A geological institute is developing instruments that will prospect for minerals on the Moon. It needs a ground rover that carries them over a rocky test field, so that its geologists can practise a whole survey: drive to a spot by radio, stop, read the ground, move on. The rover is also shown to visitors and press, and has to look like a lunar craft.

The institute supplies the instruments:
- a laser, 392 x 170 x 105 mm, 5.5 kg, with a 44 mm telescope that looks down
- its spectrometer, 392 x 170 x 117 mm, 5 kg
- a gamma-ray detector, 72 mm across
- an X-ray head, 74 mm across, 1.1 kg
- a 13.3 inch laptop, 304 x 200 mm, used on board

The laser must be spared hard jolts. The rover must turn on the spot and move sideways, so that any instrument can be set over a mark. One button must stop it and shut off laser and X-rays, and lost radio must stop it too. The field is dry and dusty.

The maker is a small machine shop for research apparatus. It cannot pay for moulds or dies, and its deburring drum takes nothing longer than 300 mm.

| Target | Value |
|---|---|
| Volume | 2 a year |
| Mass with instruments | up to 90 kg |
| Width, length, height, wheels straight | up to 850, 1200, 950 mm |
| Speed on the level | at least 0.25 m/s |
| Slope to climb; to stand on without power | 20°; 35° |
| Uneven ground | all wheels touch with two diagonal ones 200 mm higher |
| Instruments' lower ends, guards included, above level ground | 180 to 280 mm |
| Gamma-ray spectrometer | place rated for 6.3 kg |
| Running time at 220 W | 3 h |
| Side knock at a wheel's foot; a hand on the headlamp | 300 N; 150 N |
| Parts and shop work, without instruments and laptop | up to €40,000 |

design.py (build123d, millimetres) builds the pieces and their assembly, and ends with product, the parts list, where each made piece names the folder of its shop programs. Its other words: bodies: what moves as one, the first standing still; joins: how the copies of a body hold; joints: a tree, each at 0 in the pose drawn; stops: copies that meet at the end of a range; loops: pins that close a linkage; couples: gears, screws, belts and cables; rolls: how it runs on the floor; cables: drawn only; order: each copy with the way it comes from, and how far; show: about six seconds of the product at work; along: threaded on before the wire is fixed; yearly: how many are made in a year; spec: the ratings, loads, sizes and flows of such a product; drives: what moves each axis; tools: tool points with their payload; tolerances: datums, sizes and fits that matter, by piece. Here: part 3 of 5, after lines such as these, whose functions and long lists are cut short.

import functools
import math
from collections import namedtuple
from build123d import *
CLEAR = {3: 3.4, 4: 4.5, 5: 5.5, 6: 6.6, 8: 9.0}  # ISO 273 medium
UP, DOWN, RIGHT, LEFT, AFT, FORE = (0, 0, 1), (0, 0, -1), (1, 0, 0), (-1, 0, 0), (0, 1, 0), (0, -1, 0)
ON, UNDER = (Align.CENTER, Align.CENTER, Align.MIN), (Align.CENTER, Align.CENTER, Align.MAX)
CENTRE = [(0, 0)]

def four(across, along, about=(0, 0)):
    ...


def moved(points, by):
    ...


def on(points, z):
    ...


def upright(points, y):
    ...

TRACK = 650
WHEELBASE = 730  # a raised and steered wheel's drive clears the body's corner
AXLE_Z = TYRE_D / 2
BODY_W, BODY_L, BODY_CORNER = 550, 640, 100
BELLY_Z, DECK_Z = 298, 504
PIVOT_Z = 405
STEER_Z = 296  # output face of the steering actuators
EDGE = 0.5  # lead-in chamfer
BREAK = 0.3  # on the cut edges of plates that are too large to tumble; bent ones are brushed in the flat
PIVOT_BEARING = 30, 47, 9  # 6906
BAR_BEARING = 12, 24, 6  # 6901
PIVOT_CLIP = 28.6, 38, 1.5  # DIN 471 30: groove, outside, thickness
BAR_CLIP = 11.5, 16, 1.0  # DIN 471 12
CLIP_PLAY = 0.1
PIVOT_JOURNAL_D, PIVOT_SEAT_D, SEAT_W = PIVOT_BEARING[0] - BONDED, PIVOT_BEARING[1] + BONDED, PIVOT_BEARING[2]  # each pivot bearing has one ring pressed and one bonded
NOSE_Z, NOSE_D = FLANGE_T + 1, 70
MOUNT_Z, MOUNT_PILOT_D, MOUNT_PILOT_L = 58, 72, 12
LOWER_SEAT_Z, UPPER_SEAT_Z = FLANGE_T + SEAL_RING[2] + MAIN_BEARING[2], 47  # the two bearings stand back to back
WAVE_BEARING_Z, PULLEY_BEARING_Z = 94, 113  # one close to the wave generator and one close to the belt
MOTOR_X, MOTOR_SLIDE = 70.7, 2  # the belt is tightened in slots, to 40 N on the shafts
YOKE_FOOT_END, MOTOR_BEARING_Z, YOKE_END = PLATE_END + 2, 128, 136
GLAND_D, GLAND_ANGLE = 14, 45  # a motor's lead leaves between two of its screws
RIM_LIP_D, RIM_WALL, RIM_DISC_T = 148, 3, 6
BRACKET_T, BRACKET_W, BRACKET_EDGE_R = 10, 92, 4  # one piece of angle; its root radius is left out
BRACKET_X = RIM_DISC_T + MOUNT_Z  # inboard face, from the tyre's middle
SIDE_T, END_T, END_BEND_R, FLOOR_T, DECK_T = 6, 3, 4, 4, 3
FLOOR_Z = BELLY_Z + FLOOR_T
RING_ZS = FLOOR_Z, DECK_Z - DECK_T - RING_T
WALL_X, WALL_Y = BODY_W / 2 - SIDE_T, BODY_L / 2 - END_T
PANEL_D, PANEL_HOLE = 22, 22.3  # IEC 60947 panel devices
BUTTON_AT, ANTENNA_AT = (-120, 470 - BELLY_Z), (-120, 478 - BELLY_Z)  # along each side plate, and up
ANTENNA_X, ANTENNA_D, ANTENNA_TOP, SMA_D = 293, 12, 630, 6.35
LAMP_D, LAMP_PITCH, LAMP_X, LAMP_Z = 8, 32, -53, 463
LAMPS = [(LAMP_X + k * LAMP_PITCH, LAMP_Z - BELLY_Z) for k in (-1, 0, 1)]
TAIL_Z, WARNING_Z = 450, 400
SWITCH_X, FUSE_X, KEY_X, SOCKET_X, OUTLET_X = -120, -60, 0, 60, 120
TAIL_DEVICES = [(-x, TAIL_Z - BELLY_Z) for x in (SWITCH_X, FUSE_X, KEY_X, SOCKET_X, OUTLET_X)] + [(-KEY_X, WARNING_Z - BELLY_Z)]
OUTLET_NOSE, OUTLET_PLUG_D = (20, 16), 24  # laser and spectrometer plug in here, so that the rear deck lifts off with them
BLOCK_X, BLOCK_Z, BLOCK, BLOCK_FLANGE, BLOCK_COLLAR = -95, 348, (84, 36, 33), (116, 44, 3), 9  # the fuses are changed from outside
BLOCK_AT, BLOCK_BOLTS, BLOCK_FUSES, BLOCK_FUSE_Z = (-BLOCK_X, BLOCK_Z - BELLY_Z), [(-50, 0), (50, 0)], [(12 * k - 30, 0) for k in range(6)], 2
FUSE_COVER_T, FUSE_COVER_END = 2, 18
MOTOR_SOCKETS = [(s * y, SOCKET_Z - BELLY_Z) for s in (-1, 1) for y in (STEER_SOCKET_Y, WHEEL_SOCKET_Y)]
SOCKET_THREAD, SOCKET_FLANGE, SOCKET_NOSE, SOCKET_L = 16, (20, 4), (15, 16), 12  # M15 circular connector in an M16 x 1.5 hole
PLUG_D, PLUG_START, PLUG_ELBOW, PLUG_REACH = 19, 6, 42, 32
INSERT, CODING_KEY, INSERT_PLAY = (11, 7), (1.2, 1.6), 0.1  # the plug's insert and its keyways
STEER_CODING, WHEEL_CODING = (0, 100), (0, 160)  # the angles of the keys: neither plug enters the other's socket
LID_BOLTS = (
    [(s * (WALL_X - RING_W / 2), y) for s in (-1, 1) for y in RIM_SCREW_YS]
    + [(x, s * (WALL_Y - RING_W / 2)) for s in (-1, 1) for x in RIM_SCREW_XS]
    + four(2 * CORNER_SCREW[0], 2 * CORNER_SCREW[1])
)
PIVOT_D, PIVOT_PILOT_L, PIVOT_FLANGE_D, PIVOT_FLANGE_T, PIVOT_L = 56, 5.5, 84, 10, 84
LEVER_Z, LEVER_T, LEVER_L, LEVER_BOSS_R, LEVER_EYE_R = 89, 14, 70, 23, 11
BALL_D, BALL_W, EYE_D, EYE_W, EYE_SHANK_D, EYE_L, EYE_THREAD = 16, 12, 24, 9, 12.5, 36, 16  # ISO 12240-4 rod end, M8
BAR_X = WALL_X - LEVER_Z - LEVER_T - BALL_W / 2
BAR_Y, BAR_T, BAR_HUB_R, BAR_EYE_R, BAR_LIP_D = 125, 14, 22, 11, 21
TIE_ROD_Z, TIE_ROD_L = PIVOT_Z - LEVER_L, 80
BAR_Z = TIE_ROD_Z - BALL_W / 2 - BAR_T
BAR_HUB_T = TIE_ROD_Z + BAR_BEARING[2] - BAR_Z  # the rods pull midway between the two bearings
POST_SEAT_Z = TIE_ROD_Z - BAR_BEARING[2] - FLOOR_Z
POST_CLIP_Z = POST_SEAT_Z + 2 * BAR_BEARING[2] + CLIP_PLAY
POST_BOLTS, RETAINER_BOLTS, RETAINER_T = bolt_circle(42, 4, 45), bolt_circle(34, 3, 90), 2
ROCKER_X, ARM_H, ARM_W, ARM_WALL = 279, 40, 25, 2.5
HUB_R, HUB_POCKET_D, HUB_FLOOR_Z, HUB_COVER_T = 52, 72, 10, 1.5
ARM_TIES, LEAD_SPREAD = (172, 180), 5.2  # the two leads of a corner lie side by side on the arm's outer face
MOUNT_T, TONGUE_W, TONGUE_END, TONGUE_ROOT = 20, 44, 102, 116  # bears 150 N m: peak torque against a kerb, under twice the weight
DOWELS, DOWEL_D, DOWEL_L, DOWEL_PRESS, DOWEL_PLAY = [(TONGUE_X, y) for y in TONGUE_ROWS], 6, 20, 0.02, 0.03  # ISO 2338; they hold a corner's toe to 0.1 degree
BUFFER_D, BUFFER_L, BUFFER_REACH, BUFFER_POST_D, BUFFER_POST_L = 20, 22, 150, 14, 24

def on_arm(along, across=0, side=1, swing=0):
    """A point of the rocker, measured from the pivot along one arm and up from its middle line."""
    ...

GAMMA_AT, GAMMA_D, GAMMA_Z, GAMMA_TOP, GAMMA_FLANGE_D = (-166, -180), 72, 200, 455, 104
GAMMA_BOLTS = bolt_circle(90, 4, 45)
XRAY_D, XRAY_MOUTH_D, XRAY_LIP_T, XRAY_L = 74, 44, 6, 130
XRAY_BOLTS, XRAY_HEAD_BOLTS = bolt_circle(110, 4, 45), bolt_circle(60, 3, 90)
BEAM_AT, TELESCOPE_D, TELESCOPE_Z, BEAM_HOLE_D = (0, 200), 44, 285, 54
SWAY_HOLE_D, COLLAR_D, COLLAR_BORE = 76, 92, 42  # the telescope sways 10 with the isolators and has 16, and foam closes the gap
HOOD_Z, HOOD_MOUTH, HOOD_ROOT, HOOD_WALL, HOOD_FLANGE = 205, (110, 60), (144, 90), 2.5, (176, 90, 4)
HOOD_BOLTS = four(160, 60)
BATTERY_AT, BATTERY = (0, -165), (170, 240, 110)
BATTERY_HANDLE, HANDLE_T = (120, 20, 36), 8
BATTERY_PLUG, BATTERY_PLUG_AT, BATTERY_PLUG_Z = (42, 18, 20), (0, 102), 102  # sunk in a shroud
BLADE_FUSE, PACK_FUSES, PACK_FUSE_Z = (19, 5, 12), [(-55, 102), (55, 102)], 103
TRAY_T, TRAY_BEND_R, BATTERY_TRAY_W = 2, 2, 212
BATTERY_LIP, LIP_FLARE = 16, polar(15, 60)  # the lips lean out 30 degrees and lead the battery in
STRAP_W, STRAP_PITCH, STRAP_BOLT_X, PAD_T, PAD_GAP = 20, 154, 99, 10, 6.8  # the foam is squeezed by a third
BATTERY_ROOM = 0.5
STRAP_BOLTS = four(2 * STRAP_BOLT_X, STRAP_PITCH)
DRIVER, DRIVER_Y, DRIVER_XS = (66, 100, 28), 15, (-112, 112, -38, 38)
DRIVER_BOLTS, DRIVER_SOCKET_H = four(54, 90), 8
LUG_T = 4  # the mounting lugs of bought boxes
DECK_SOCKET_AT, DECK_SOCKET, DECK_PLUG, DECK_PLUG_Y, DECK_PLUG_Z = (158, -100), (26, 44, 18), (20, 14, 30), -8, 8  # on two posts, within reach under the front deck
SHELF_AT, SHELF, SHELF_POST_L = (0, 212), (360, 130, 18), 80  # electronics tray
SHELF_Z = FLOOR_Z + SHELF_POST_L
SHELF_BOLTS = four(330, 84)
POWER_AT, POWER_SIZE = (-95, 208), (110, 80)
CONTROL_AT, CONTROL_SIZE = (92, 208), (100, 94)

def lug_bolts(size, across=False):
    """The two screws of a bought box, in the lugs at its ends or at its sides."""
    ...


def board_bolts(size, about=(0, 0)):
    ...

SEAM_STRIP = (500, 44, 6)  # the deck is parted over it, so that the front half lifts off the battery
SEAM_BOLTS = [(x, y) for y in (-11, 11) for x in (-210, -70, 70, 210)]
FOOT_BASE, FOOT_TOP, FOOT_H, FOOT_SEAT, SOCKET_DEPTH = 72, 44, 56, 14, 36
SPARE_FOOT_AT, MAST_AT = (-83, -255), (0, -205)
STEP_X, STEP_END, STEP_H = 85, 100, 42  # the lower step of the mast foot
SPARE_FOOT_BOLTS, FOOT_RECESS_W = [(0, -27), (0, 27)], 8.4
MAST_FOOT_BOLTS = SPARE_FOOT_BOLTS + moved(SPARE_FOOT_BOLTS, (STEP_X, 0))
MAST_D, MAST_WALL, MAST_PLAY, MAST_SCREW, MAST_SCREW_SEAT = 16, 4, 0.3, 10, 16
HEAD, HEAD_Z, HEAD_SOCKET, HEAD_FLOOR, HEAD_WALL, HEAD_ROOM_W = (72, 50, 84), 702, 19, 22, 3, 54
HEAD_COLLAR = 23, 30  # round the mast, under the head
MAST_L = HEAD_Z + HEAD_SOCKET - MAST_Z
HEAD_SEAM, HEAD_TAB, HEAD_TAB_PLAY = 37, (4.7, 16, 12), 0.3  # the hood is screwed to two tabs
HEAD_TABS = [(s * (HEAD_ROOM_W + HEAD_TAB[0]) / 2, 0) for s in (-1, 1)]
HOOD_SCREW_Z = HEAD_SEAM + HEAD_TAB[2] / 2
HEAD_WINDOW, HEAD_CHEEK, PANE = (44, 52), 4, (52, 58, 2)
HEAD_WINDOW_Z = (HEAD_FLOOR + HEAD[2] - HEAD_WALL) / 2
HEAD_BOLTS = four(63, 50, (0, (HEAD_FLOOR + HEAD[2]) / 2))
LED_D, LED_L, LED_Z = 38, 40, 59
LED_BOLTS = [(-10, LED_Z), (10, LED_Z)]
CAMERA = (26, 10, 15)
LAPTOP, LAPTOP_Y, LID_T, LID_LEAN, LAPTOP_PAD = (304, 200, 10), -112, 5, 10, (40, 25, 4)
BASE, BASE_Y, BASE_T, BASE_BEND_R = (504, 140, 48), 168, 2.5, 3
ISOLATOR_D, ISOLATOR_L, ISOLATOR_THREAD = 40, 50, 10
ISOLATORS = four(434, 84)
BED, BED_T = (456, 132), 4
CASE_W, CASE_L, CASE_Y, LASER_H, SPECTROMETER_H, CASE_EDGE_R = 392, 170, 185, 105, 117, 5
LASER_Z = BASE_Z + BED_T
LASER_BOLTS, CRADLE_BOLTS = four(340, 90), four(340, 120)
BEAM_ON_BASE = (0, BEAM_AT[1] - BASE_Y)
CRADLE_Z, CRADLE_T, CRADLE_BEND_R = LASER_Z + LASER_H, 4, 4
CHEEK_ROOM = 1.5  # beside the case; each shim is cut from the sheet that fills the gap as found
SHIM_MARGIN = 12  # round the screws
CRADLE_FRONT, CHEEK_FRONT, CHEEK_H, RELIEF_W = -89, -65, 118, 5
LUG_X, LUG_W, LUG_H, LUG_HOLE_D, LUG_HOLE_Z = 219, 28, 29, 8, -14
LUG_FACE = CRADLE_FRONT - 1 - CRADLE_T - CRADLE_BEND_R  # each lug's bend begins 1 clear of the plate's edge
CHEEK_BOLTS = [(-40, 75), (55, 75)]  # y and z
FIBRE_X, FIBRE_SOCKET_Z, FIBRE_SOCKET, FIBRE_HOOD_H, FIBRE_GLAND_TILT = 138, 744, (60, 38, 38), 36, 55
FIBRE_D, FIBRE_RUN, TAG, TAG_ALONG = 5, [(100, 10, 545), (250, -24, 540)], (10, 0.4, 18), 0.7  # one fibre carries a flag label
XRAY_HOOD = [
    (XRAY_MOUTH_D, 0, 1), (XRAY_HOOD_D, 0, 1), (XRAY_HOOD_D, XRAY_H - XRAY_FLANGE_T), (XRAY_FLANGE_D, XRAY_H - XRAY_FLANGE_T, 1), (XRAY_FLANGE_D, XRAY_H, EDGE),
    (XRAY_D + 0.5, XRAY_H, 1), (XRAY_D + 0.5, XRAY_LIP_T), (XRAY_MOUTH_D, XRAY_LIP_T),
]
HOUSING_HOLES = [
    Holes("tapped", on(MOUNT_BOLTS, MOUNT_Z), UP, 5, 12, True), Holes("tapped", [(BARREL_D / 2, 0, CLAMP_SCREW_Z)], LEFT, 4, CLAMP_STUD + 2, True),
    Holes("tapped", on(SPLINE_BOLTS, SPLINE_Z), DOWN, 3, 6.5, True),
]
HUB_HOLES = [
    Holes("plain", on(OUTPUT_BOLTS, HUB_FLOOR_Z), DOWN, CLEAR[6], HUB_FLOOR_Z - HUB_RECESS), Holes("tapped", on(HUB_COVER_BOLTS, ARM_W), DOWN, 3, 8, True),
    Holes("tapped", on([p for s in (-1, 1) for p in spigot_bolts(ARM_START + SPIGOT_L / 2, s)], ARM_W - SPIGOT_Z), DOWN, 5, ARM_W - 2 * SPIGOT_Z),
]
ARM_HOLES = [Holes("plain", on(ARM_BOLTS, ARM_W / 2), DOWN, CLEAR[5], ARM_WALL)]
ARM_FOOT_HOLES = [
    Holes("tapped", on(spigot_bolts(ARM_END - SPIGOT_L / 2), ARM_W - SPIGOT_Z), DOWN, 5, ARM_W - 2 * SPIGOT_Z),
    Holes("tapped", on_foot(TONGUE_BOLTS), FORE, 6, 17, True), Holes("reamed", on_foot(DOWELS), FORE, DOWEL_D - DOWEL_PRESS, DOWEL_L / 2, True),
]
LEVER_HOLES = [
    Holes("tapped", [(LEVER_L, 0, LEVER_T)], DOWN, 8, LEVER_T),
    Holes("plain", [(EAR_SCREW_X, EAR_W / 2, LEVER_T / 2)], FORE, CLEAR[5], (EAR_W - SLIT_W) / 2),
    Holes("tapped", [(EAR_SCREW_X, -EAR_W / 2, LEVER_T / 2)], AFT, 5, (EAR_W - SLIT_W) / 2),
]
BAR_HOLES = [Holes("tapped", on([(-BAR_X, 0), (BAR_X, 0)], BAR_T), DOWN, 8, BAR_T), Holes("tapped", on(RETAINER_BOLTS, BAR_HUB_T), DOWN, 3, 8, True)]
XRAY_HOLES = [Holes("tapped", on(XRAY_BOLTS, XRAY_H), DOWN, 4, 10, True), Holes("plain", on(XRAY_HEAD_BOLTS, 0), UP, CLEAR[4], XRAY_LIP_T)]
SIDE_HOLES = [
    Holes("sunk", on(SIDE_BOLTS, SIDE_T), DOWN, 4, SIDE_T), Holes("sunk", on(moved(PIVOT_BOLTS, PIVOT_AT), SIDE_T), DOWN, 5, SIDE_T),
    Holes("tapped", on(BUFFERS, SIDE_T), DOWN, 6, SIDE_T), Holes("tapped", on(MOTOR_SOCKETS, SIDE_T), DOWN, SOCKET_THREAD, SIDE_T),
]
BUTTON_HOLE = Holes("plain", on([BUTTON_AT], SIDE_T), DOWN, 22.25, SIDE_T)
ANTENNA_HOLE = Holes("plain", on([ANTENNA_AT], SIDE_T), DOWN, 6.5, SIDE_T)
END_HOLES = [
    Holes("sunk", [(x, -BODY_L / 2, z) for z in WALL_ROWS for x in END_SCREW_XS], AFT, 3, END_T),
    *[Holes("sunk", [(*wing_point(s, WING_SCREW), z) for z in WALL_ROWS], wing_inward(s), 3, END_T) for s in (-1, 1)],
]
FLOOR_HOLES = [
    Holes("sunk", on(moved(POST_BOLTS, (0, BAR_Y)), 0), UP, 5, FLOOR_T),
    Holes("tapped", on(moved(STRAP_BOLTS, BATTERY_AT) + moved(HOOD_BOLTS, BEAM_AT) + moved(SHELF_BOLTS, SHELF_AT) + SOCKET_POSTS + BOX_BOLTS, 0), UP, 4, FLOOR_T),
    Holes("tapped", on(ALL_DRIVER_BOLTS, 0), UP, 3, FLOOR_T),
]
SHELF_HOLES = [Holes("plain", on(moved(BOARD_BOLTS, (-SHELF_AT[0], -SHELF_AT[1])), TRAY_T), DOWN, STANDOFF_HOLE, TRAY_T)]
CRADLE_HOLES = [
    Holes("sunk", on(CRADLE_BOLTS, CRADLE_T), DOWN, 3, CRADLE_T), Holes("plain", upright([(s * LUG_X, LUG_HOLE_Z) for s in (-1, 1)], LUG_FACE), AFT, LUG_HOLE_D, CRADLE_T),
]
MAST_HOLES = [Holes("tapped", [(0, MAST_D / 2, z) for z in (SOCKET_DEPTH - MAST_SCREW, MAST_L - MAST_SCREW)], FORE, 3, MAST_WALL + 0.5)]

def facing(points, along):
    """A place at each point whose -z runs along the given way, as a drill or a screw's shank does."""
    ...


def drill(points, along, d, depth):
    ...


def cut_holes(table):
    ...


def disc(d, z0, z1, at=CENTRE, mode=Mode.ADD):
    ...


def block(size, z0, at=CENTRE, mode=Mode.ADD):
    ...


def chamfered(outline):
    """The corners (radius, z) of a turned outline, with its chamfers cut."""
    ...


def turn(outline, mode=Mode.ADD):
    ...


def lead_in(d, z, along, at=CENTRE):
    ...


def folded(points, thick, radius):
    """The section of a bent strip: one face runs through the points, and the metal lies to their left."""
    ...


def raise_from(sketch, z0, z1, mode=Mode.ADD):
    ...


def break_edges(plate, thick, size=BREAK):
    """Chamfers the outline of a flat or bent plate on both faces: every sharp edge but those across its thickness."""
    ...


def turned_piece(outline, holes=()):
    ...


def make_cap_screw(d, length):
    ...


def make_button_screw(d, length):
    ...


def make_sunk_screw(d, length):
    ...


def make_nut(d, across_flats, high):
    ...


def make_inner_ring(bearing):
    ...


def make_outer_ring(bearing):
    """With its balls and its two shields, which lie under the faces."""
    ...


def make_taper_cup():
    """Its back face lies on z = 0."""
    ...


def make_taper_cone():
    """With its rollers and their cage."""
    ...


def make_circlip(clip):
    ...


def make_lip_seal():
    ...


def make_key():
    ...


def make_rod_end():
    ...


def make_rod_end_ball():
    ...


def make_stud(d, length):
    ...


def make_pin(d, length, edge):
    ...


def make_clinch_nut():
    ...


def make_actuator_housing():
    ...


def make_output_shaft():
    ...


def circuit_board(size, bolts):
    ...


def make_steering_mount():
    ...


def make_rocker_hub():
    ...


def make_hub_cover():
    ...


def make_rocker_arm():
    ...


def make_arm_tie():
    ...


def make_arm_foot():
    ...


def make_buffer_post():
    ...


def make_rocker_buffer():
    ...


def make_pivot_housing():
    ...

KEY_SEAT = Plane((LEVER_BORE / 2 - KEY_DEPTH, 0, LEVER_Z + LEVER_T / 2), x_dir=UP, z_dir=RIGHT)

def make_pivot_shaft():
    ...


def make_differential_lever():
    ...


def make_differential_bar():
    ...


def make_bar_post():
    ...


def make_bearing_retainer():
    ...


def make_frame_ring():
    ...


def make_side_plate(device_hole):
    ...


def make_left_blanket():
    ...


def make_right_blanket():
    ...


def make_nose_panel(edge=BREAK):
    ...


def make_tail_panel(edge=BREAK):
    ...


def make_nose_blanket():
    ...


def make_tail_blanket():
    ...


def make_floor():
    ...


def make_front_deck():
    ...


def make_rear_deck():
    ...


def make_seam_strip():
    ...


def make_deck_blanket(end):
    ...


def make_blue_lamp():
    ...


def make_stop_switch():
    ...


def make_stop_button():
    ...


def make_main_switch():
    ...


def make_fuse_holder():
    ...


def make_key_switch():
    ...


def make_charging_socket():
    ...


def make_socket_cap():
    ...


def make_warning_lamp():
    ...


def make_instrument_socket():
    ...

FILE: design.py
def angled_plug(nose, outside):
    """One body with its coupling ring"""
    turn([(0, nose[1]), nose, (nose[0], PLUG_START), (outside, PLUG_START, EDGE), (outside, PLUG_ELBOW + outside / 2, 2), (0, PLUG_ELBOW + outside / 2)])
    with Locations(*facing(on(CENTRE, PLUG_ELBOW), AFT)):
        Cylinder(outside / 2 - 1, PLUG_REACH, align=UNDER)


def make_instrument_plug():
    with BuildPart() as plug:
        angled_plug(OUTLET_NOSE, OUTLET_PLUG_D)
    return plug.part


def coded_insert(coding, play):
    (d, _), (deep, wide) = INSERT, CODING_KEY
    with BuildSketch() as insert:
        Circle(d / 2 - play)
        with Locations(*[Rot(0, 0, angle) * Pos(d / 2, 0) for angle in coding]):
            Rectangle(2 * (deep + play), wide + 2 * play, mode=Mode.SUBTRACT)
    return insert.sketch


def make_motor_socket(coding):
    (flange, thick), (nose, high) = SOCKET_FLANGE, SOCKET_NOSE
    with BuildPart() as socket:
        turn([(0, -SOCKET_L), (SOCKET_THREAD, -SOCKET_L, 1), (SOCKET_THREAD, 0), (flange, 0), (flange, thick), (nose, thick), (nose, high, EDGE), (0, high)])
        block((2, flange, thick), 0, [(s * flange / 2, 0) for s in (-1, 1)], Mode.SUBTRACT)
        raise_from(coded_insert(coding, 0), high - INSERT[1] - EDGE, high, Mode.SUBTRACT)
    return socket.part


def make_motor_plug(coding):
    with BuildPart() as plug:
        angled_plug(SOCKET_NOSE, PLUG_D)
        raise_from(coded_insert(coding, INSERT_PLAY), SOCKET_NOSE[1] - INSERT[1], SOCKET_NOSE[1])
    return plug.part


def fuse_block_plan(grow=0):
    with BuildSketch() as plan:
        RectangleRounded(BLOCK[0] + 2 * grow, BLOCK[1] + 2 * grow, 3 + grow)
    return plan.sketch


def make_fuse_block():
    long, thick, high = BLADE_FUSE
    with BuildPart() as fuses:
        with BuildSketch():
            RectangleRounded(*BLOCK_FLANGE[:2], 4)
        extrude(amount=BLOCK_FLANGE[2])
        raise_from(fuse_block_plan(), -BLOCK[2], BLOCK_COLLAR)
        block((thick, long, high), BLOCK_FUSE_Z, BLOCK_FUSES, Mode.SUBTRACT)
        drill(on(BLOCK_BOLTS, 0), UP, CLEAR[4], BLOCK_FLANGE[2])
    return fuses.part


def make_fuse_cover():
    """Its rim is stretched over the block's collar."""
    with BuildPart() as cover:
        raise_from(fuse_block_plan(FUSE_COVER_T), BLOCK_FLANGE[2], FUSE_COVER_END)
        fillet(cover.edges().group_by(Axis.Z)[-1], FUSE_COVER_T)
        raise_from(fuse_block_plan(-0.3), BLOCK_FLANGE[2], FUSE_COVER_END - FUSE_COVER_T, Mode.SUBTRACT)
    return cover.part


SMA_L = 9


def make_antenna_socket():
    with BuildPart() as socket:
        disc(SMA_D, -SIDE_T - 8, SMA_L)
        add(make_nut(SMA_D - 1, 9, 2))
    return socket.part


def make_antenna():
    reach, high = ANTENNA_X - BODY_W / 2, ANTENNA_TOP - BELLY_Z - ANTENNA_AT[1]
    with BuildPart() as antenna:
        with BuildSketch(Plane.XY.offset(reach)):
            Polygon(*chamfered([(0, -7), (ANTENNA_D, -7, 1), (ANTENNA_D, 30), (ANTENNA_D - 1, high - 6), (5, high), (0, high)]), align=None)
        revolve(axis=Axis((0, 0, reach), AFT))
        disc(10, 3, reach)
        drill(on(CENTRE, 3), UP, SMA_D, SMA_L - 2)
    return antenna.part


# ================================================================ inside the body
def make_gamma_detector():
    with BuildPart() as detector:
        turn([
            (0, GAMMA_Z), (GAMMA_D, GAMMA_Z, 2), (GAMMA_D, FLOOR_Z), (GAMMA_FLANGE_D, FLOOR_Z), (GAMMA_FLANGE_D, FLOOR_Z + 10), (GAMMA_D, FLOOR_Z + 10),
            (GAMMA_D, GAMMA_TOP - 45), (58, GAMMA_TOP - 35), (58, GAMMA_TOP - 10, 2), (14, GAMMA_TOP - 10), (14, GAMMA_TOP), (0, GAMMA_TOP),
        ])
        drill(on(GAMMA_BOLTS, FLOOR_Z), UP, 4, 10)
    return detector.part


def make_xray_hood():
    return turned_piece(XRAY_HOOD, XRAY_HOLES)


def make_xray_head():
    with BuildPart() as head:
        turn([(0, 4), (30, 4), (38, 0), (XRAY_D, 0, 1), (XRAY_D, XRAY_L, 3), (14, XRAY_L), (14, XRAY_L + 10), (0, XRAY_L + 10)])
        drill(on(XRAY_HEAD_BOLTS, 0), UP, 4, 9)
    return head.part


def make_laser_hood():
    high = BELLY_Z - HOOD_Z
    with BuildPart() as hood:
        with BuildSketch(Plane.XY.offset(high - HOOD_FLANGE[2])):
            RectangleRounded(HOOD_FLANGE[0], HOOD_FLANGE[1] + 4, 8)
        extrude(amount=HOOD_FLANGE[2])
        for inset, mode in ((0, Mode.ADD), (HOOD_WALL, Mode.SUBTRACT)):
            for z, (wide, long) in ((0, HOOD_MOUTH), (high, HOOD_ROOT)):
                with BuildSketch(Plane.XY.offset(z)):
                    RectangleRounded(wide - 2 * inset, long - 2 * inset, 12 - inset)
            loft(ruled=True, mode=mode)
        drill(on(HOOD_BOLTS, high), DOWN, CLEAR[4], HOOD_FLANGE[2])
    return hood.part


def make_battery():
    wide, long, high = BATTERY_HANDLE
    with BuildPart() as battery:
        block(BATTERY, 0)
        fillet(battery.edges(), 4)
        block(BATTERY_HANDLE, BATTERY[2])
        block((wide - 2 * HANDLE_T, long, high - HANDLE_T), BATTERY[2], mode=Mode.SUBTRACT)
        block((BATTERY_PLUG[0] + 6, BATTERY_PLUG[1] + 6, 6), BATTERY[2], [BATTERY_PLUG_AT])
        block(BATTERY_PLUG, BATTERY_PLUG_Z, [BATTERY_PLUG_AT], Mode.SUBTRACT)
        block(BLADE_FUSE, PACK_FUSE_Z, PACK_FUSES, Mode.SUBTRACT)
    return battery.part


def make_battery_tray():
    half = BATTERY[1] / 2 + TRAY_T + BATTERY_ROOM
    with BuildPart() as tray:
        side = [(half, 0), (half, BATTERY_LIP), *moved([LIP_FLARE], (half, BATTERY_LIP))]
        section = folded([(-y, z) for y, z in reversed(side)] + side, TRAY_T, TRAY_BEND_R)
        extrude(Plane.YZ * section, BATTERY_TRAY_W / 2, both=True)
        drill(on(STRAP_BOLTS, 0), UP, CLEAR[4], TRAY_T)
    return tray.part


def make_battery_strap():
    leg, high, toe = BATTERY[0] / 2 + BATTERY_ROOM, BATTERY[2] + PAD_GAP, BATTERY_TRAY_W / 2
    with BuildPart() as strap:
        section = folded([(-toe, 0), (-leg, 0), (-leg, high), (leg, high), (leg, 0), (toe, 0)], TRAY_T, TRAY_BEND_R)
        extrude(Plane.XZ * section, STRAP_W / 2, both=True)
        drill(on([(-STRAP_BOLT_X, 0), (STRAP_BOLT_X, 0)], 0), UP, CLEAR[4], TRAY_T)
    return strap.part


def make_battery_pad():
    with BuildPart() as pad:
        block((BATTERY[0] - 20, STRAP_W, PAD_T), 0)
    return pad.part


DRIVER_SOCKETS = {"motors": (0, -DRIVER_Y), "supply": (-14, 30), "bus": (14, 30)}


def make_motor_driver():
    wide, long, high = DRIVER
    with BuildPart() as driver:
        block((wide, long, LUG_T), 0)
        block((wide, long - 20, high), 0)
        for name, at in DRIVER_SOCKETS.items():
            block((50 if name == "motors" else 22, 12, DRIVER_SOCKET_H), high, [at])
        drill(on(DRIVER_BOLTS, 0), UP, CLEAR[3], LUG_T)
    return driver.part


def make_lugged_box(size, across=False):
    """A bought unit with two mounting lugs."""
    with BuildPart() as unit:
        block(size, 0)
        fillet(unit.edges().filter_by(Axis.Z), 3)
        block((size[0] + 24, 16, LUG_T) if across else (16, size[1] + 24, LUG_T), 0)
        drill(on(lug_bolts(size, across), 0), UP, CLEAR[4], LUG_T)
    return unit.part


def make_deck_socket():
    with BuildPart() as socket:
        add(make_lugged_box(DECK_SOCKET))
        block(DECK_PLUG, DECK_PLUG_Z, [(0, DECK_PLUG_Y)], Mode.SUBTRACT)
    return socket.part


def make_electronics_tray():
    wide, long, lip = SHELF
    with BuildPart() as tray:
        section = folded([(long / 2, -lip), (long / 2, TRAY_T), (-long / 2, TRAY_T), (-long / 2, -lip)], TRAY_T, TRAY_BEND_R)
        extrude(Plane.YZ * section, wide / 2, both=True)
        drill(on(SHELF_BOLTS, 0), UP, CLEAR[4], TRAY_T)
        drill([(0, BEAM_AT[1] - SHELF_AT[1], 0)], UP, SWAY_HOLE_D, TRAY_T)
        cut_holes(SHELF_HOLES)
    return tray.part


def make_power_board():
    return circuit_board(POWER_SIZE, board_bolts(POWER_SIZE))


def make_controller_board():
    return circuit_board(CONTROL_SIZE, board_bolts(CONTROL_SIZE))


# ================================================================ mast
def frustum(x0, x1, high):
    """A block of the feet, whose faces all lean alike."""
    lean = (FOOT_BASE - FOOT_TOP) / 2 * high / FOOT_H
    with BuildPart() as body:
        for z, inset in ((0, 0), (high, lean)):
            with BuildSketch(Plane.XY.offset(z)):
                with Locations(((x0 + x1) / 2, 0)):
                    Rectangle(x1 - x0 - 2 * inset, FOOT_BASE - 2 * inset)
        loft(ruled=True)
    return body.part


def foot_holes(bolts):
    """Each screw sits in a recess that is open to the leaning face."""
    drill(on(bolts, 0), UP, CLEAR[4], FOOT_SEAT)
    with BuildSketch(Plane.XY.offset(FOOT_SEAT)) as recesses:
        for x, y in bolts:
            SlotCenterPoint((x, math.copysign(FOOT_BASE / 2, y)), (x, y), FOOT_RECESS_W)
    extrude(recesses.sketch, FOOT_H, mode=Mode.SUBTRACT)
    drill(on(CENTRE, FOOT_H), DOWN, MAST_D + MAST_PLAY, SOCKET_DEPTH)
    drill(on(CENTRE, FOOT_H), DOWN, MAST_D - 2 * MAST_WALL + 2, 2 * FOOT_H)


def mast_screw_hole(z):
    """From behind, to the screw that holds the mast in its socket."""
    drill([(0, 0, z)], AFT, CLEAR[3], MAST_SCREW_SEAT)
    drill([(0, MAST_SCREW_SEAT, z)], AFT, 6.4, FOOT_BASE)


def make_spare_foot():
    with BuildPart() as foot:
        add(frustum(-FOOT_BASE / 2, FOOT_BASE / 2, FOOT_H))
        foot_holes(SPARE_FOOT_BOLTS)
    return foot.part


def make_mast_foot():
    with BuildPart() as foot:
        add(frustum(-FOOT_BASE / 2, FOOT_BASE / 2, FOOT_H))
        add(frustum(0, STEP_END, STEP_H))
        block((STEP_X - 46, FOOT_TOP, STEP_H - FOOT_SEAT), 0, [((STEP_X + 30) / 2, 0)], Mode.SUBTRACT)  # hollow
        disc(MAST_D, -DECK_T - 1, 0)  # pilot in the deck
        foot_holes(MAST_FOOT_BOLTS)
        mast_screw_hole(FOOT_H - MAST_SCREW)
    return foot.part


def make_mast():
    with BuildPart() as mast:
        disc(MAST_D, 0, MAST_L)
        Hole(MAST_D / 2 - MAST_WALL)
        cut_holes(MAST_HOLES)
    return mast.part


def lamp_case():
    wide, long, high = HEAD
    with BuildPart() as case:
        block(HEAD, 0)
        fillet(case.edges().filter_by(Axis.Y).group_by(Axis.Z)[-1], 3)
        block((wide - 2 * HEAD_CHEEK, 2, high), 0, [(0, -long / 2)], Mode.SUBTRACT)
        block((HEAD_ROOM_W, long, high - HEAD_FLOOR - HEAD_WALL), HEAD_FLOOR, [(0, HEAD_WALL + 1)], Mode.SUBTRACT)
        block((HEAD_WINDOW[0], long, HEAD_WINDOW[1]), HEAD_WINDOW_Z - HEAD_WINDOW[1] / 2, mode=Mode.SUBTRACT)
        drill(upright(HEAD_BOLTS, long / 2), FORE, 2.3, 10)
    return case.part


def make_lamp_head():
    with BuildPart() as head:
        add(lamp_case())
        split(bisect_by=Plane.XY.offset(HEAD_SEAM), keep=Keep.BOTTOM)
        block(HEAD_TAB, HEAD_SEAM, HEAD_TABS)
        drill([(-HEAD[0] / 2, 0, HOOD_SCREW_Z)], RIGHT, 2.3, HEAD[0])
        disc(HEAD_COLLAR[0], -HEAD_COLLAR[1], 0)
        drill(on(CENTRE, HEAD_SOCKET), DOWN, MAST_D + MAST_PLAY, HEAD_SOCKET + HEAD_COLLAR[1])
        lead_in(MAST_D + MAST_PLAY, -HEAD_COLLAR[1], UP)
        drill(on(CENTRE, 0), UP, MAST_D - 2 * MAST_WALL + 2, HEAD_FLOOR)
        mast_screw_hole(HEAD_SOCKET - MAST_SCREW)
    return head.part


def make_lamp_hood():
    with BuildPart() as hood:
        add(lamp_case())
        split(bisect_by=Plane.XY.offset(HEAD_SEAM), keep=Keep.TOP)
        block([size + 2 * HEAD_TAB_PLAY for size in HEAD_TAB], HEAD_SEAM - HEAD_TAB_PLAY, HEAD_TABS, Mode.SUBTRACT)
        drill([(-HEAD[0] / 2, 0, HOOD_SCREW_Z)], RIGHT, CLEAR[3], HEAD[0])
    return hood.part


def make_lamp_back():
    with BuildPart() as back:
        with BuildSketch(Plane.XZ):
            with Locations((0, (HEAD_FLOOR + HEAD[2]) / 2)):
                RectangleRounded(HEAD[0], HEAD[2] - HEAD_FLOOR, 3)
            with Locations(*HEAD_BOLTS, *LED_BOLTS):
                Circle(CLEAR[3] / 2, mode=Mode.SUBTRACT)
            with Locations((0, HEAD_FLOOR + 10)), GridLocations(8, 0, 5, 1):  # vents
                SlotOverall(12, 3, rotation=90, mode=Mode.SUBTRACT)
        extrude(amount=-HEAD_WALL)
    return back.part


def make_lamp_window():
    with BuildPart() as pane:
        with BuildSketch():
            RectangleRounded(PANE[0], PANE[1], 2)
        extrude(amount=PANE[2])
    return pane.part


def make_headlamp():
    with BuildPart() as lamp:
        fins = [(d, z + dz) for z in range(3, 24, 5) for d, dz in ((LED_D, 0), (28, 0), (28, 3), (LED_D, 3))]
        turn([(0, 0), (LED_D, 0), *fins, (LED_D, LED_L), (LED_D - 4, LED_L), (12, LED_L - 8), (0, LED_L - 6)])
        drill(on(moved(LED_BOLTS, (0, -LED_Z)), 0), UP, 3, 8)
    return lamp.part


def make_camera():
    with BuildPart() as camera:
        block(CAMERA, 0)
        with Locations(*facing([(0, 0, CAMERA[2] / 2 + 1)], FORE)):
            Cylinder(4.5, CAMERA[1] / 2 + 2, align=UNDER)
    return camera.part


# ================================================================ laptop
KEY_PITCH, KEY_ROWS, KEY_COLUMNS = 19, 6, 14
KEYBOARD, KEYBOARD_Y = (KEY_COLUMNS * KEY_PITCH + 2, KEY_ROWS * KEY_PITCH + 2, 1.5), 76
SCREEN, SCREEN_Y, SCREEN_ROOM = (290, 168, 1), 108, 1.2


def laptop_slab(thick):
    with BuildSketch() as outline:
        RectangleRounded(LAPTOP[0], LAPTOP[1], 8, align=(Align.CENTER, Align.MIN))
    raise_from(outline.sketch, 0, thick)


def make_laptop_base():
    with BuildPart() as base:
        laptop_slab(LAPTOP[2])
        chamfer(base.edges().group_by(Axis.Z)[0], 2)
        block(KEYBOARD, LAPTOP[2] - KEYBOARD[2], [(0, KEYBOARD_Y)], Mode.SUBTRACT)
        block((100, 52, 0.4), LAPTOP[2] - 0.4, [(0, 166)], Mode.SUBTRACT)
    return base.part


def make_laptop_keyboard():
    with BuildPart() as keys:
        block((KEYBOARD[0], KEYBOARD[1], 0.5), 0)
        with Locations((0, 0, 0.5)), GridLocations(KEY_PITCH, KEY_PITCH, KEY_COLUMNS, KEY_ROWS):
            Box(16, 16, 1.2, align=ON)
    return keys.part


def make_laptop_lid():
    with BuildPart() as lid:
        laptop_slab(LID_T)
        fillet(lid.edges().group_by(Axis.Z)[-1], 2)
        block((SCREEN[0] + 2 * SCREEN_ROOM, SCREEN[1] + 2 * SCREEN_ROOM, SCREEN[2]), 0, [(0, SCREEN_Y)], Mode.SUBTRACT)
    return lid.part


def make_box(size):
    with BuildPart() as box:
        block(size, 0)
    return box.part


# ================================================================ laser spectrometer
def make_instrument_base(edge=BREAK):
    wide, long, high = BASE
    flat = BASE_T + BASE_BEND_R
    with BuildPart() as base:
        for plane, across, along in ((Plane.XZ, wide, long), (Plane.YZ, long, wide)):
            section = folded([(across / 2, -high), (across / 2, 0), (-across / 2, 0), (-across / 2, -high)], BASE_T, BASE_BEND_R)
            extrude(plane * section, along / 2 - flat - EDGE, both=True)
        break_edges(base, BASE_T, edge)
        instrument_holes(-BASE_T, BASE_T)
    return base.part


def instrument_holes(z, thick):
    for points, d in ((ISOLATORS, CLEAR[8]), (LASER_BOLTS, CLEAR[5]), ([BEAM_ON_BASE], BEAM_HOLE_D)):
        drill(on(points, z), UP, d, thick)


def bed_outline():
    with BuildSketch() as outline:
        RectangleRounded(*BED, 6)
    return outline.sketch


def make_instrument_bed():
    with BuildPart() as bed:
        raise_from(bed_outline(), 0, BED_T)
        break_edges(bed, BED_T)
        instrument_holes(0, BED_T)
    return bed.part


def make_isolator():
    with BuildPart() as isolator:
        disc(ISOLATOR_D, 0, ISOLATOR_L)
        drill(on(CENTRE, 0), UP, 8, ISOLATOR_THREAD + 1)
        drill(on(CENTRE, ISOLATOR_L), DOWN, 8, ISOLATOR_THREAD + 1)
    return isolator.part


LASER_THREADS = moved(LASER_BOLTS, (0, BASE_Y - CASE_Y))
BEAM_ON_CASE = (0, BEAM_AT[1] - CASE_Y)


def instrument_case(high):
    with BuildPart() as case:
        block((CASE_W, CASE_L, high), 0)
        fillet(case.edges().filter_by(Axis.Y), CASE_EDGE_R)
        with Locations(*facing(upright([(x, high - 20) for x in range(-183, 184, 122)], -CASE_L / 2), FORE)):
            Cylinder(2.5, 1, align=UNDER)  # heads of the front panel's screws
        with Locations((60, CASE_L / 2, high / 2)), GridLocations(12, 0, 14, 1):
            Box(5, 4, high / 2, mode=Mode.SUBTRACT)  # vents
    return case.part


def make_laser_unit():
    with BuildPart() as unit:
        add(instrument_case(LASER_H))
        drill(on(LASER_THREADS, 0), UP, 5, 12)
        drill(on(CRADLE_BOLTS, LASER_H), DOWN, 3, 9)
        drill(on([BEAM_ON_CASE], 0), UP, 42, 10)  # T2 lens thread
    return unit.part


def make_spectrometer():
    with BuildPart() as unit:
        add(instrument_case(SPECTROMETER_H))
        for side in (-1, 1):
            drill([(side * CASE_W / 2, y, z - CRADLE_T) for y, z in CHEEK_BOLTS], (-side, 0, 0), 4, 10)
    return unit.part


def make_telescope():
    end = TELESCOPE_Z - LASER_Z
    return turned_piece([(0, end + 6), (36, end + 6), (36, end), (TELESCOPE_D, end, 1), (TELESCOPE_D, 0), (42, 0), (42, 8), (0, 8)])


def make_telescope_collar():
    return turned_piece([(COLLAR_BORE, 0), (COLLAR_D, 0), (COLLAR_D, PAD_T), (COLLAR_BORE, PAD_T)])


def make_instrument_cradle(edge=BREAK):
    half, flat = CASE_W / 2 + CHEEK_ROOM + CRADLE_T, CRADLE_T + CRADLE_BEND_R
    with BuildPart() as cradle:
        cheeks = folded([(-half, CHEEK_H), (-half, 0), (half, 0), (half, CHEEK_H)], CRADLE_T, CRADLE_BEND_R)
        extrude(Plane.XZ.offset(-CHEEK_FRONT) * cheeks, CASE_L / 2 - CHEEK_FRONT, dir=AFT)
        block((2 * LUG_X + LUG_W, CHEEK_FRONT - RELIEF_W - CRADLE_FRONT, CRADLE_T), 0, [(0, (CHEEK_FRONT - RELIEF_W + CRADLE_FRONT) / 2)])
        block((2 * (half - flat) - 4, RELIEF_W, CRADLE_T), 0, [(0, CHEEK_FRONT - RELIEF_W / 2)])
        lug = folded([(CRADLE_FRONT, CRADLE_T), (LUG_FACE, CRADLE_T), (LUG_FACE, CRADLE_T - LUG_H)], CRADLE_T, CRADLE_BEND_R)
        for side in (-1, 1):
            extrude(Plane.YZ.offset(side * LUG_X) * lug, LUG_W / 2, both=True)
        fillet(cradle.edges().filter_by(Axis.Y).group_by(Axis.Z)[0], 10)
        break_edges(cradle, CRADLE_T, edge)
        drill([(-half, y, z) for y, z in CHEEK_BOLTS], RIGHT, CLEAR[4], 2 * half)
        cut_holes(CRADLE_HOLES)
    return cradle.part


def make_cheek_shim():
    """Drops over the two screws from above."""
    (front, high), (back, _) = CHEEK_BOLTS
    with BuildPart() as shim:
        with BuildSketch():
            with Locations(((front + back) / 2, high - SHIM_MARGIN)):
                RectangleRounded(back - front + 2 * SHIM_MARGIN, CHEEK_H - high + SHIM_MARGIN, 3, align=(Align.CENTER, Align.MIN))
            with Locations(*moved(CHEEK_BOLTS, (0, -SHIM_MARGIN))):
                SlotCenterToCenter(2 * SHIM_MARGIN, CLEAR[4], rotation=90, mode=Mode.SUBTRACT)
        extrude(amount=CHEEK_ROOM)
    return shim.part


def make_fibre_socket():
    wide, long, high = FIBRE_SOCKET
    with BuildPart() as socket:
        block(FIBRE_SOCKET, 0)
        fillet(socket.edges().filter_by(Axis.Z).group_by(Axis.Y)[0], 5)
        block((wide + 18, 4, high), 0, [(0, long / 2 - 2)])
        with Locations(*facing(upright(four(wide + 11, high - 12, (0, high / 2)), long / 2 - 4), FORE)):
            Cylinder(2.5, 1.5, align=UNDER)  # heads of the flange's screws
        block((4, 14, high + 14), 2, [(side * (wide / 2 + 2), -4) for side in (-1, 1)])  # locking levers
        block((wide + 8, 3, 5), 8, [(0, -long / 2 - 1)])
    return socket.part


FIBRE_GLAND = Plane((0, -6, FIBRE_SOCKET[2] + FIBRE_HOOD_H - 6), x_dir=RIGHT, z_dir=Vector(UP).rotate(Axis.X, FIBRE_GLAND_TILT))
FIBRE_GLAND_L = 22


def make_fibre_plug():
    wide, long, high = FIBRE_SOCKET
    with BuildPart() as plug:
        for z, size in ((high, (wide - 2, long - 2)), (high + FIBRE_HOOD_H, (wide - 22, long - 10))):
            with BuildSketch(Plane.XY.offset(z)):
                RectangleRounded(*size, 5)
        loft(ruled=True)
        with Locations(Plane.YZ.shift_origin((0, 0, high + 24))):
            Cylinder(6, wide - 2)
        with Locations(FIBRE_GLAND):
            Cylinder(11, FIBRE_GLAND_L, align=ON)
    return plug.part


def make_fibre_tag():
    with BuildPart() as tag:
        block(TAG, 0)
        with Locations(Plane.YZ):
            Cylinder(FIBRE_D / 2 + TAG[1], TAG[0])
            Cylinder(FIBRE_D / 2, TAG[0], mode=Mode.SUBTRACT)
    return tag.part


# ================================================================ places
def frame(origin, x_dir, z_dir):
    return Location(Plane(origin, x_dir=x_dir, z_dir=z_dir))


def screws(frames, points, along):
    return [f * place for f in frames for place in facing(points, along)]


def into(frames, table, lift=0):
    """A screw in each hole of a table, its head lift short of the mouth."""
    return [f * place * Pos(0, 0, lift) for f in frames for holes in table for place in facing(holes.at, holes.along)]


HERE = [Pos(0, 0, 0)]
FLIP = Rot(180, 0, 0)
SIDES = {"left": -1, "right": 1}
CORNERS = {"front left": (-1, -1), "front right": (1, -1), "rear left": (-1, 1), "rear right": (1, 1)}
HANDS = [sx * sy for sx, sy in CORNERS.values()]  # the side of a corner's own y on which its arm lies

STEERS = [frame((sx * TRACK / 2, sy * WHEELBASE / 2, STEER_Z), (-sx, 0, 0), UP) for sx, sy in CORNERS.values()]
DRIVES = [frame((sx * (TRACK / 2 - RIM_DISC_T), sy * WHEELBASE / 2, AXLE_Z), UP, (-sx, 0, 0)) for sx, sy in CORNERS.values()]
ACTUATORS = STEERS + DRIVES
MOTORS = [a * Pos(MOTOR_X, 0, 0) for a in ACTUATORS]
WHEELS = [d * Pos(0, 0, -RIM_DISC_T) for d in DRIVES]
STATORS = [m * Rot(0, 0, hand * angle - GLAND_ANGLE) for m, hand, angle in zip(MOTORS, HANDS * 2, [180 - GLAND_ANGLE] * 4 + [GLAND_ANGLE] * 4)]  # turned so that the lead leaves the right way
BRACKETS = [s * Pos(BRACKET_X, 0, 0) * Rot(0, 180, 0) for s in STEERS]

PIVOTS = [frame((s * WALL_X, 0, PIVOT_Z), DOWN, (-s, 0, 0)) for s in SIDES.values()]
LEVERS = [p * Pos(0, 0, LEVER_Z) for p in PIVOTS]
SIDE_PLATES = [frame((s * WALL_X, 0, BELLY_Z), (0, s, 0), (s, 0, 0)) for s in SIDES.values()]
STEER_SOCKETS, WHEEL_SOCKETS = (screws(SIDE_PLATES, on(MOTOR_SOCKETS[k::2], SIDE_T), DOWN) for k in (0, 1))
HUBS = [frame((s * ROCKER_X, 0, PIVOT_Z), (0, s, 0), (s, 0, 0)) for s in SIDES.values()]
ARM_FEET = [frame((sx * (ROCKER_X + ARM_W / 2), 0, PIVOT_Z), (0, sy, 0), (sy, 0, 0)) * Pos(0, 0, -ARM_W / 2) for sx, sy in CORNERS.values()]
ARMS = [frame((sx * (ROCKER_X + ARM_W / 2), 0, PIVOT_Z), (0, *on_arm(1, 0, sy)), (sx, 0, 0)) for sx, sy in CORNERS.values()]
MOUNTS = [s * Pos(0, 0, MOUNT_Z - MOUNT_T / 2) * Rot(90 - 90 * hand, 0, 0) * Pos(0, 0, -MOUNT_T / 2) for s, hand in zip(STEERS, HANDS)]
ROD_ENDS = [
    place for s in SIDES.values()
    for place in (frame((s * BAR_X, 0, TIE_ROD_Z), AFT, RIGHT), frame((s * BAR_X, BAR_Y, TIE_ROD_Z), FORE, UP))
]
POST = Pos(0, BAR_Y, FLOOR_Z)
BAR = Pos(0, BAR_Y, BAR_Z)
ENDS = [Pos(0, 0, BELLY_Z), Pos(0, 0, BELLY_Z) * Rot(0, 0, 180)]
BLUE_LAMPS = screws(ENDS[:1], upright(LAMPS, -BODY_L / 2), AFT)
TAIL = screws(ENDS[1:], upright(TAIL_DEVICES, -BODY_L / 2), AFT)
OUTLET = frame((OUTLET_X, BODY_L / 2, TAIL_Z), LEFT, AFT)
FUSE_PANEL = frame((BLOCK_X, BODY_L / 2, BLOCK_Z), LEFT, AFT)
FUSE_SEATS = [FUSE_PANEL * Pos(*p, BLOCK_FUSE_Z) * Rot(0, 0, 90) for p in BLOCK_FUSES]
JUNCTION = Pos(*DECK_SOCKET_AT, SHELF_Z)
BUTTON = SIDE_PLATES[0] * Pos(*BUTTON_AT, SIDE_T)
AERIAL = SIDE_PLATES[1] * Pos(*ANTENNA_AT, SIDE_T)
BATTERY_BAY = Pos(*BATTERY_AT, FLOOR_Z)
STRAPS = [BATTERY_BAY * Pos(0, s * STRAP_PITCH / 2, TRAY_T) for s in (-1, 1)]
LAMP = Pos(*MAST_AT, HEAD_Z)
LAMP_FRONT = -HEAD[1] / 2 + HEAD_WALL + 1
LAPTOP_Z = DECK_Z + LAPTOP_PAD[2]
LID = Pos(0, LAPTOP_Y, LAPTOP_Z + LAPTOP[2] / 2) * Rot(90 + LID_LEAN, 0, 0)
INSTRUMENT = Pos(0, BASE_Y, 0)
CASE = Pos(0, CASE_Y, 0)
FIBRE = Pos(FIBRE_X, CASE_Y - CASE_L / 2 - FIBRE_SOCKET[1] / 2, FIBRE_SOCKET_Z)
TAG_WAY = Vector(FIBRE_RUN[1]) - Vector(FIBRE_RUN[0])
TAG_PLACE = frame(Vector(FIBRE_RUN[0]) + TAG_WAY * TAG_ALONG, TAG_WAY, TAG_WAY.cross(Vector(AFT)))
MAIN_BEARINGS = [a * shoulder for a in ACTUATORS for shoulder in (Pos(0, 0, LOWER_SEAT_Z) * FLIP, Pos(0, 0, UPPER_SEAT_Z))]

PIVOT_BEARINGS = [p * Pos(0, 0, z) for p in PIVOTS for z in (-PIVOT_PILOT_L, PIVOT_L - SEAT_W)]
WAVE_BEARINGS, PULLEY_BEARINGS = ([a * Pos(0, 0, z) for a in ACTUATORS] for z in (WAVE_BEARING_Z, PULLEY_BEARING_Z))
MOTOR_BEARINGS = [m * Pos(0, 0, MOTOR_BEARING_Z) for m in MOTORS]
BAR_BEARINGS = [POST * Pos(0, 0, POST_SEAT_Z + k * BAR_BEARING[2]) for k in (0, 1)]


def placed(piece, places):
    return [place * piece for place in places]


if __name__ == "__main__":
    assembly = Compound(children=[
        # body
        Pos(0, 0, BELLY_Z) * make_floor(),  # Floor-1
        *placed(make_frame_ring(), [Pos(0, 0, z) for z in RING_ZS]),  # Frame ring
        SIDE_PLATES[0] * make_side_plate(BUTTON_HOLE),  # Left side plate-1
        SIDE_PLATES[1] * make_side_plate(ANTENNA_HOLE),  # Right side plate-1
        ENDS[0] * make_nose_panel(),  # Nose panel-1
        ENDS[1] * make_tail_panel(),  # Tail panel-1
        Pos(0, 0, DECK_Z - DECK_T) * make_front_deck(),  # Front deck-1
        Pos(0, 0, DECK_Z - DECK_T) * make_rear_deck(),  # Rear deck-1
        Pos(0, 0, DECK_Z - DECK_T - SEAM_STRIP[2]) * make_seam_strip(),  # Seam strip-1
        *placed(make_sunk_screw(4, 12), into(SIDE_PLATES, SIDE_HOLES[:1])),  # Side screw
        *placed(make_sunk_screw(3, 8), into(ENDS, END_HOLES)),  # End screw
        *placed(make_button_screw(4, 12), screws(HERE, on(LID_BOLTS, BELLY_Z), UP)),  # Floor screw
        *placed(make_button_screw(4, 12), screws(HERE, on(LID_BOLTS, DECK_Z), DOWN)),  # Deck screw, thread lock
        *placed(make_button_screw(4, 8), screws(HERE, on(SEAM_BOLTS, DECK_Z), DOWN)),  # Seam screw, thread lock
        ENDS[0] * make_nose_blanket(),  # Nose blanket-1
        ENDS[1] * make_tail_blanket(),  # Tail blanket-1
        SIDE_PLATES[0] * Pos(0, 0, SIDE_T) * make_left_blanket(),  # Left blanket-1
        SIDE_PLATES[1] * Pos(0, 0, SIDE_T) * make_right_blanket(),  # Right blanket-1
        Pos(0, 0, DECK_Z) * make_deck_blanket(-1),  # Front deck blanket-1
        Pos(0, 0, DECK_Z) * make_deck_blanket(1),  # Rear deck blanket-1
        # panel devices
        *placed(make_blue_lamp(), BLUE_LAMPS),  # Blue lamp
        *placed(make_nut(LAMP_D, 13, 4), [p * Pos(0, 0, -END_T) * FLIP for p in BLUE_LAMPS]),  # Lamp nut
        BUTTON * make_stop_switch(),  # Stop switch-1
        BUTTON * make_stop_button(),  # Stop button-1
        TAIL[0] * make_main_switch(),  # Main switch-1
        TAIL[1] * make_fuse_holder(),  # Fuse holder-1
        TAIL[2] * make_key_switch(),  # Key switch-1
        TAIL[3] * make_charging_socket(),  # Charging socket-1
        TAIL[3] * make_socket_cap(),  # Socket cap-1
        OUTLET * make_instrument_socket(),  # Instrument socket-1
        OUTLET * make_instrument_plug(),  # Instrument plug-1
        TAIL[5] * make_warning_lamp(),  # Warning lamp-1
        *placed(make_nut(PANEL_D, 27, 5), [BUTTON * Pos(0, 0, -SIDE_T) * FLIP, *[p * Pos(0, 0, -END_T) * FLIP for p in TAIL]]),  # Panel nut
        AERIAL * make_antenna_socket(),  # Antenna socket-1
        AERIAL * Pos(0, 0, -SIDE_T) * FLIP * make_nut(SMA_D, 8, 2),  # Antenna nut-1
        AERIAL * make_antenna(),  # Antenna-1
        *placed(make_motor_socket(STEER_CODING), STEER_SOCKETS),  # Motor socket
        *placed(make_motor_plug(STEER_CODING), STEER_SOCKETS),  # Motor plug
        *placed(make_motor_socket(WHEEL_CODING), WHEEL_SOCKETS),  # Wheel motor socket
        *placed(make_motor_plug(WHEEL_CODING), WHEEL_SOCKETS),  # Wheel motor plug
        FUSE_PANEL * make_fuse_block(),  # Fuse block-1
        *placed(make_clinch_nut(), screws([FUSE_PANEL], on(BLOCK_BOLTS, -END_T), UP)),  # Tail nut
        *placed(make_button_screw(4, 10), screws([FUSE_PANEL], on(BLOCK_BOLTS, BLOCK_FLANGE[2]), DOWN)),  # Fuse block screw
        *placed(make_box(BLADE_FUSE), FUSE_SEATS[2:]),  # Driver fuse
        *placed(make_box(BLADE_FUSE), FUSE_SEATS[:2]),  # Auxiliary fuse
        FUSE_PANEL * make_fuse_cover(),  # Fuse cover-1
        # pivots and differential
        *placed(make_pivot_housing(), PIVOTS),  # Pivot housing
        *placed(make_sunk_screw(5, 16), into(SIDE_PLATES, SIDE_HOLES[1:2])),  # Pivot housing screw
        *placed(make_pivot_shaft(), PIVOTS),  # Pivot shaft
        *placed(make_inner_ring(PIVOT_BEARING), PIVOT_BEARINGS),  # Pivot bearing inner
        *placed(make_outer_ring(PIVOT_BEARING), PIVOT_BEARINGS),  # Pivot bearing outer
        *placed(make_circlip(PIVOT_CLIP), [p * Pos(0, 0, PIVOT_L + CLIP_PLAY) for p in PIVOTS]),  # Pivot circlip
        *placed(make_key(), [p * Location(KEY_SEAT) for p in PIVOTS]),  # Lever key
        *placed(make_differential_lever(), LEVERS),  # Differential lever
        *placed(make_cap_screw(5, 25), into(LEVERS, LEVER_HOLES[1:2])),  # Lever screw
        *placed(make_rod_end(), ROD_ENDS),  # Rod end
        *placed(make_rod_end_ball(), ROD_ENDS),  # Rod end ball
        *placed(make_button_screw(8, 25), into(LEVERS, LEVER_HOLES[:1], BALL_W) + into([BAR], BAR_HOLES[:1], BALL_W)),  # Rod end screw
        *placed(make_stud(8, TIE_ROD_L), screws(ROD_ENDS[::2], [((BAR_Y - TIE_ROD_L) / 2, 0, 0)], RIGHT)),  # Tie rod
        *placed(make_nut(8, 13, 4), screws(ROD_ENDS, [(EYE_L, 0, 0)], LEFT)),  # Tie rod nut
        POST * make_bar_post(),  # Bar post-1
        *placed(make_sunk_screw(5, 10), into([Pos(0, 0, BELLY_Z)], FLOOR_HOLES[:1])),  # Bar post screw
        BAR * make_differential_bar(),  # Differential bar-1
        *placed(make_inner_ring(BAR_BEARING), BAR_BEARINGS),  # Bar bearing inner
        *placed(make_outer_ring(BAR_BEARING), BAR_BEARINGS),  # Bar bearing outer
        POST * Pos(0, 0, POST_CLIP_Z) * make_circlip(BAR_CLIP),  # Bar circlip-1
        BAR * Pos(0, 0, BAR_HUB_T) * make_bearing_retainer(),  # Bearing retainer-1
        *placed(make_cap_screw(3, 8), into([BAR], BAR_HOLES[1:], RETAINER_T)),  # Retainer screw
        # rockers
        *placed(make_rocker_hub(), HUBS),  # Rocker hub
        *placed(make_cap_screw(6, 12), into(HUBS, HUB_HOLES[:1])),  # Hub screw
        *placed(make_hub_cover(), [h * Pos(0, 0, ARM_W) for h in HUBS]),  # Hub cover
        *placed(make_button_screw(3, 8), into(HUBS, HUB_HOLES[1:2], HUB_COVER_T)),  # Hub cover screw
        *placed(make_rocker_arm(), ARMS),  # Rocker arm
        *placed(make_button_screw(5, 18), into(ARMS, ARM_HOLES)),  # Arm screw, thread lock
        *placed(make_arm_tie(), [a * Pos(along, 0, 0) for a in ARMS for along in ARM_TIES]),  # Arm tie
        *placed(make_arm_foot(), ARM_FEET),  # Arm foot
        *placed(make_pin(DOWEL_D, DOWEL_L, 0.6), into(ARM_FEET, ARM_FOOT_HOLES[2:], -DOWEL_L / 2)),  # Foot dowel
        *placed(make_steering_mount(), MOUNTS),  # Steering mount
        *placed(make_cap_screw(6, 35), into(ARM_FEET, ARM_FOOT_HOLES[1:2], MOUNT_T)),  # Foot screw
        *placed(make_rocker_buffer(), into(SIDE_PLATES, SIDE_HOLES[2:3])),  # Rocker buffer
        *placed(make_buffer_post(), into(SIDE_PLATES, SIDE_HOLES[2:3])),  # Buffer post
        *placed(make_button_screw(6, 30), into(SIDE_PLATES, SIDE_HOLES[2:3], BUFFER_POST_L)),  # Buffer screw
        # actuators: 1 to 4 steer, 5 to 8 drive
        *placed(make_actuator_housing(), ACTUATORS),  # Actuator housing
        *placed(make_cap_screw(5, 30), into(STEERS, HOUSING_HOLES[:1], MOUNT_T)),  # Steering mount screw
        *placed(make_cap_screw(5, 20), into(DRIVES, HOUSING_HOLES[:1], BRACKET_T)),  # Drive mount screw
        *placed(make_taper_cone(), MAIN_BEARINGS),  # Main bearing inner
        *placed(make_taper_cup(), MAIN_BEARINGS),  # Main bearing outer
        *placed(make_lip_seal(), [a * Pos(0, 0, NOSE_Z) for a in ACTUATORS]),  # Lip seal
        *placed(make_output_shaft(), ACTUATORS),  # Output shaft
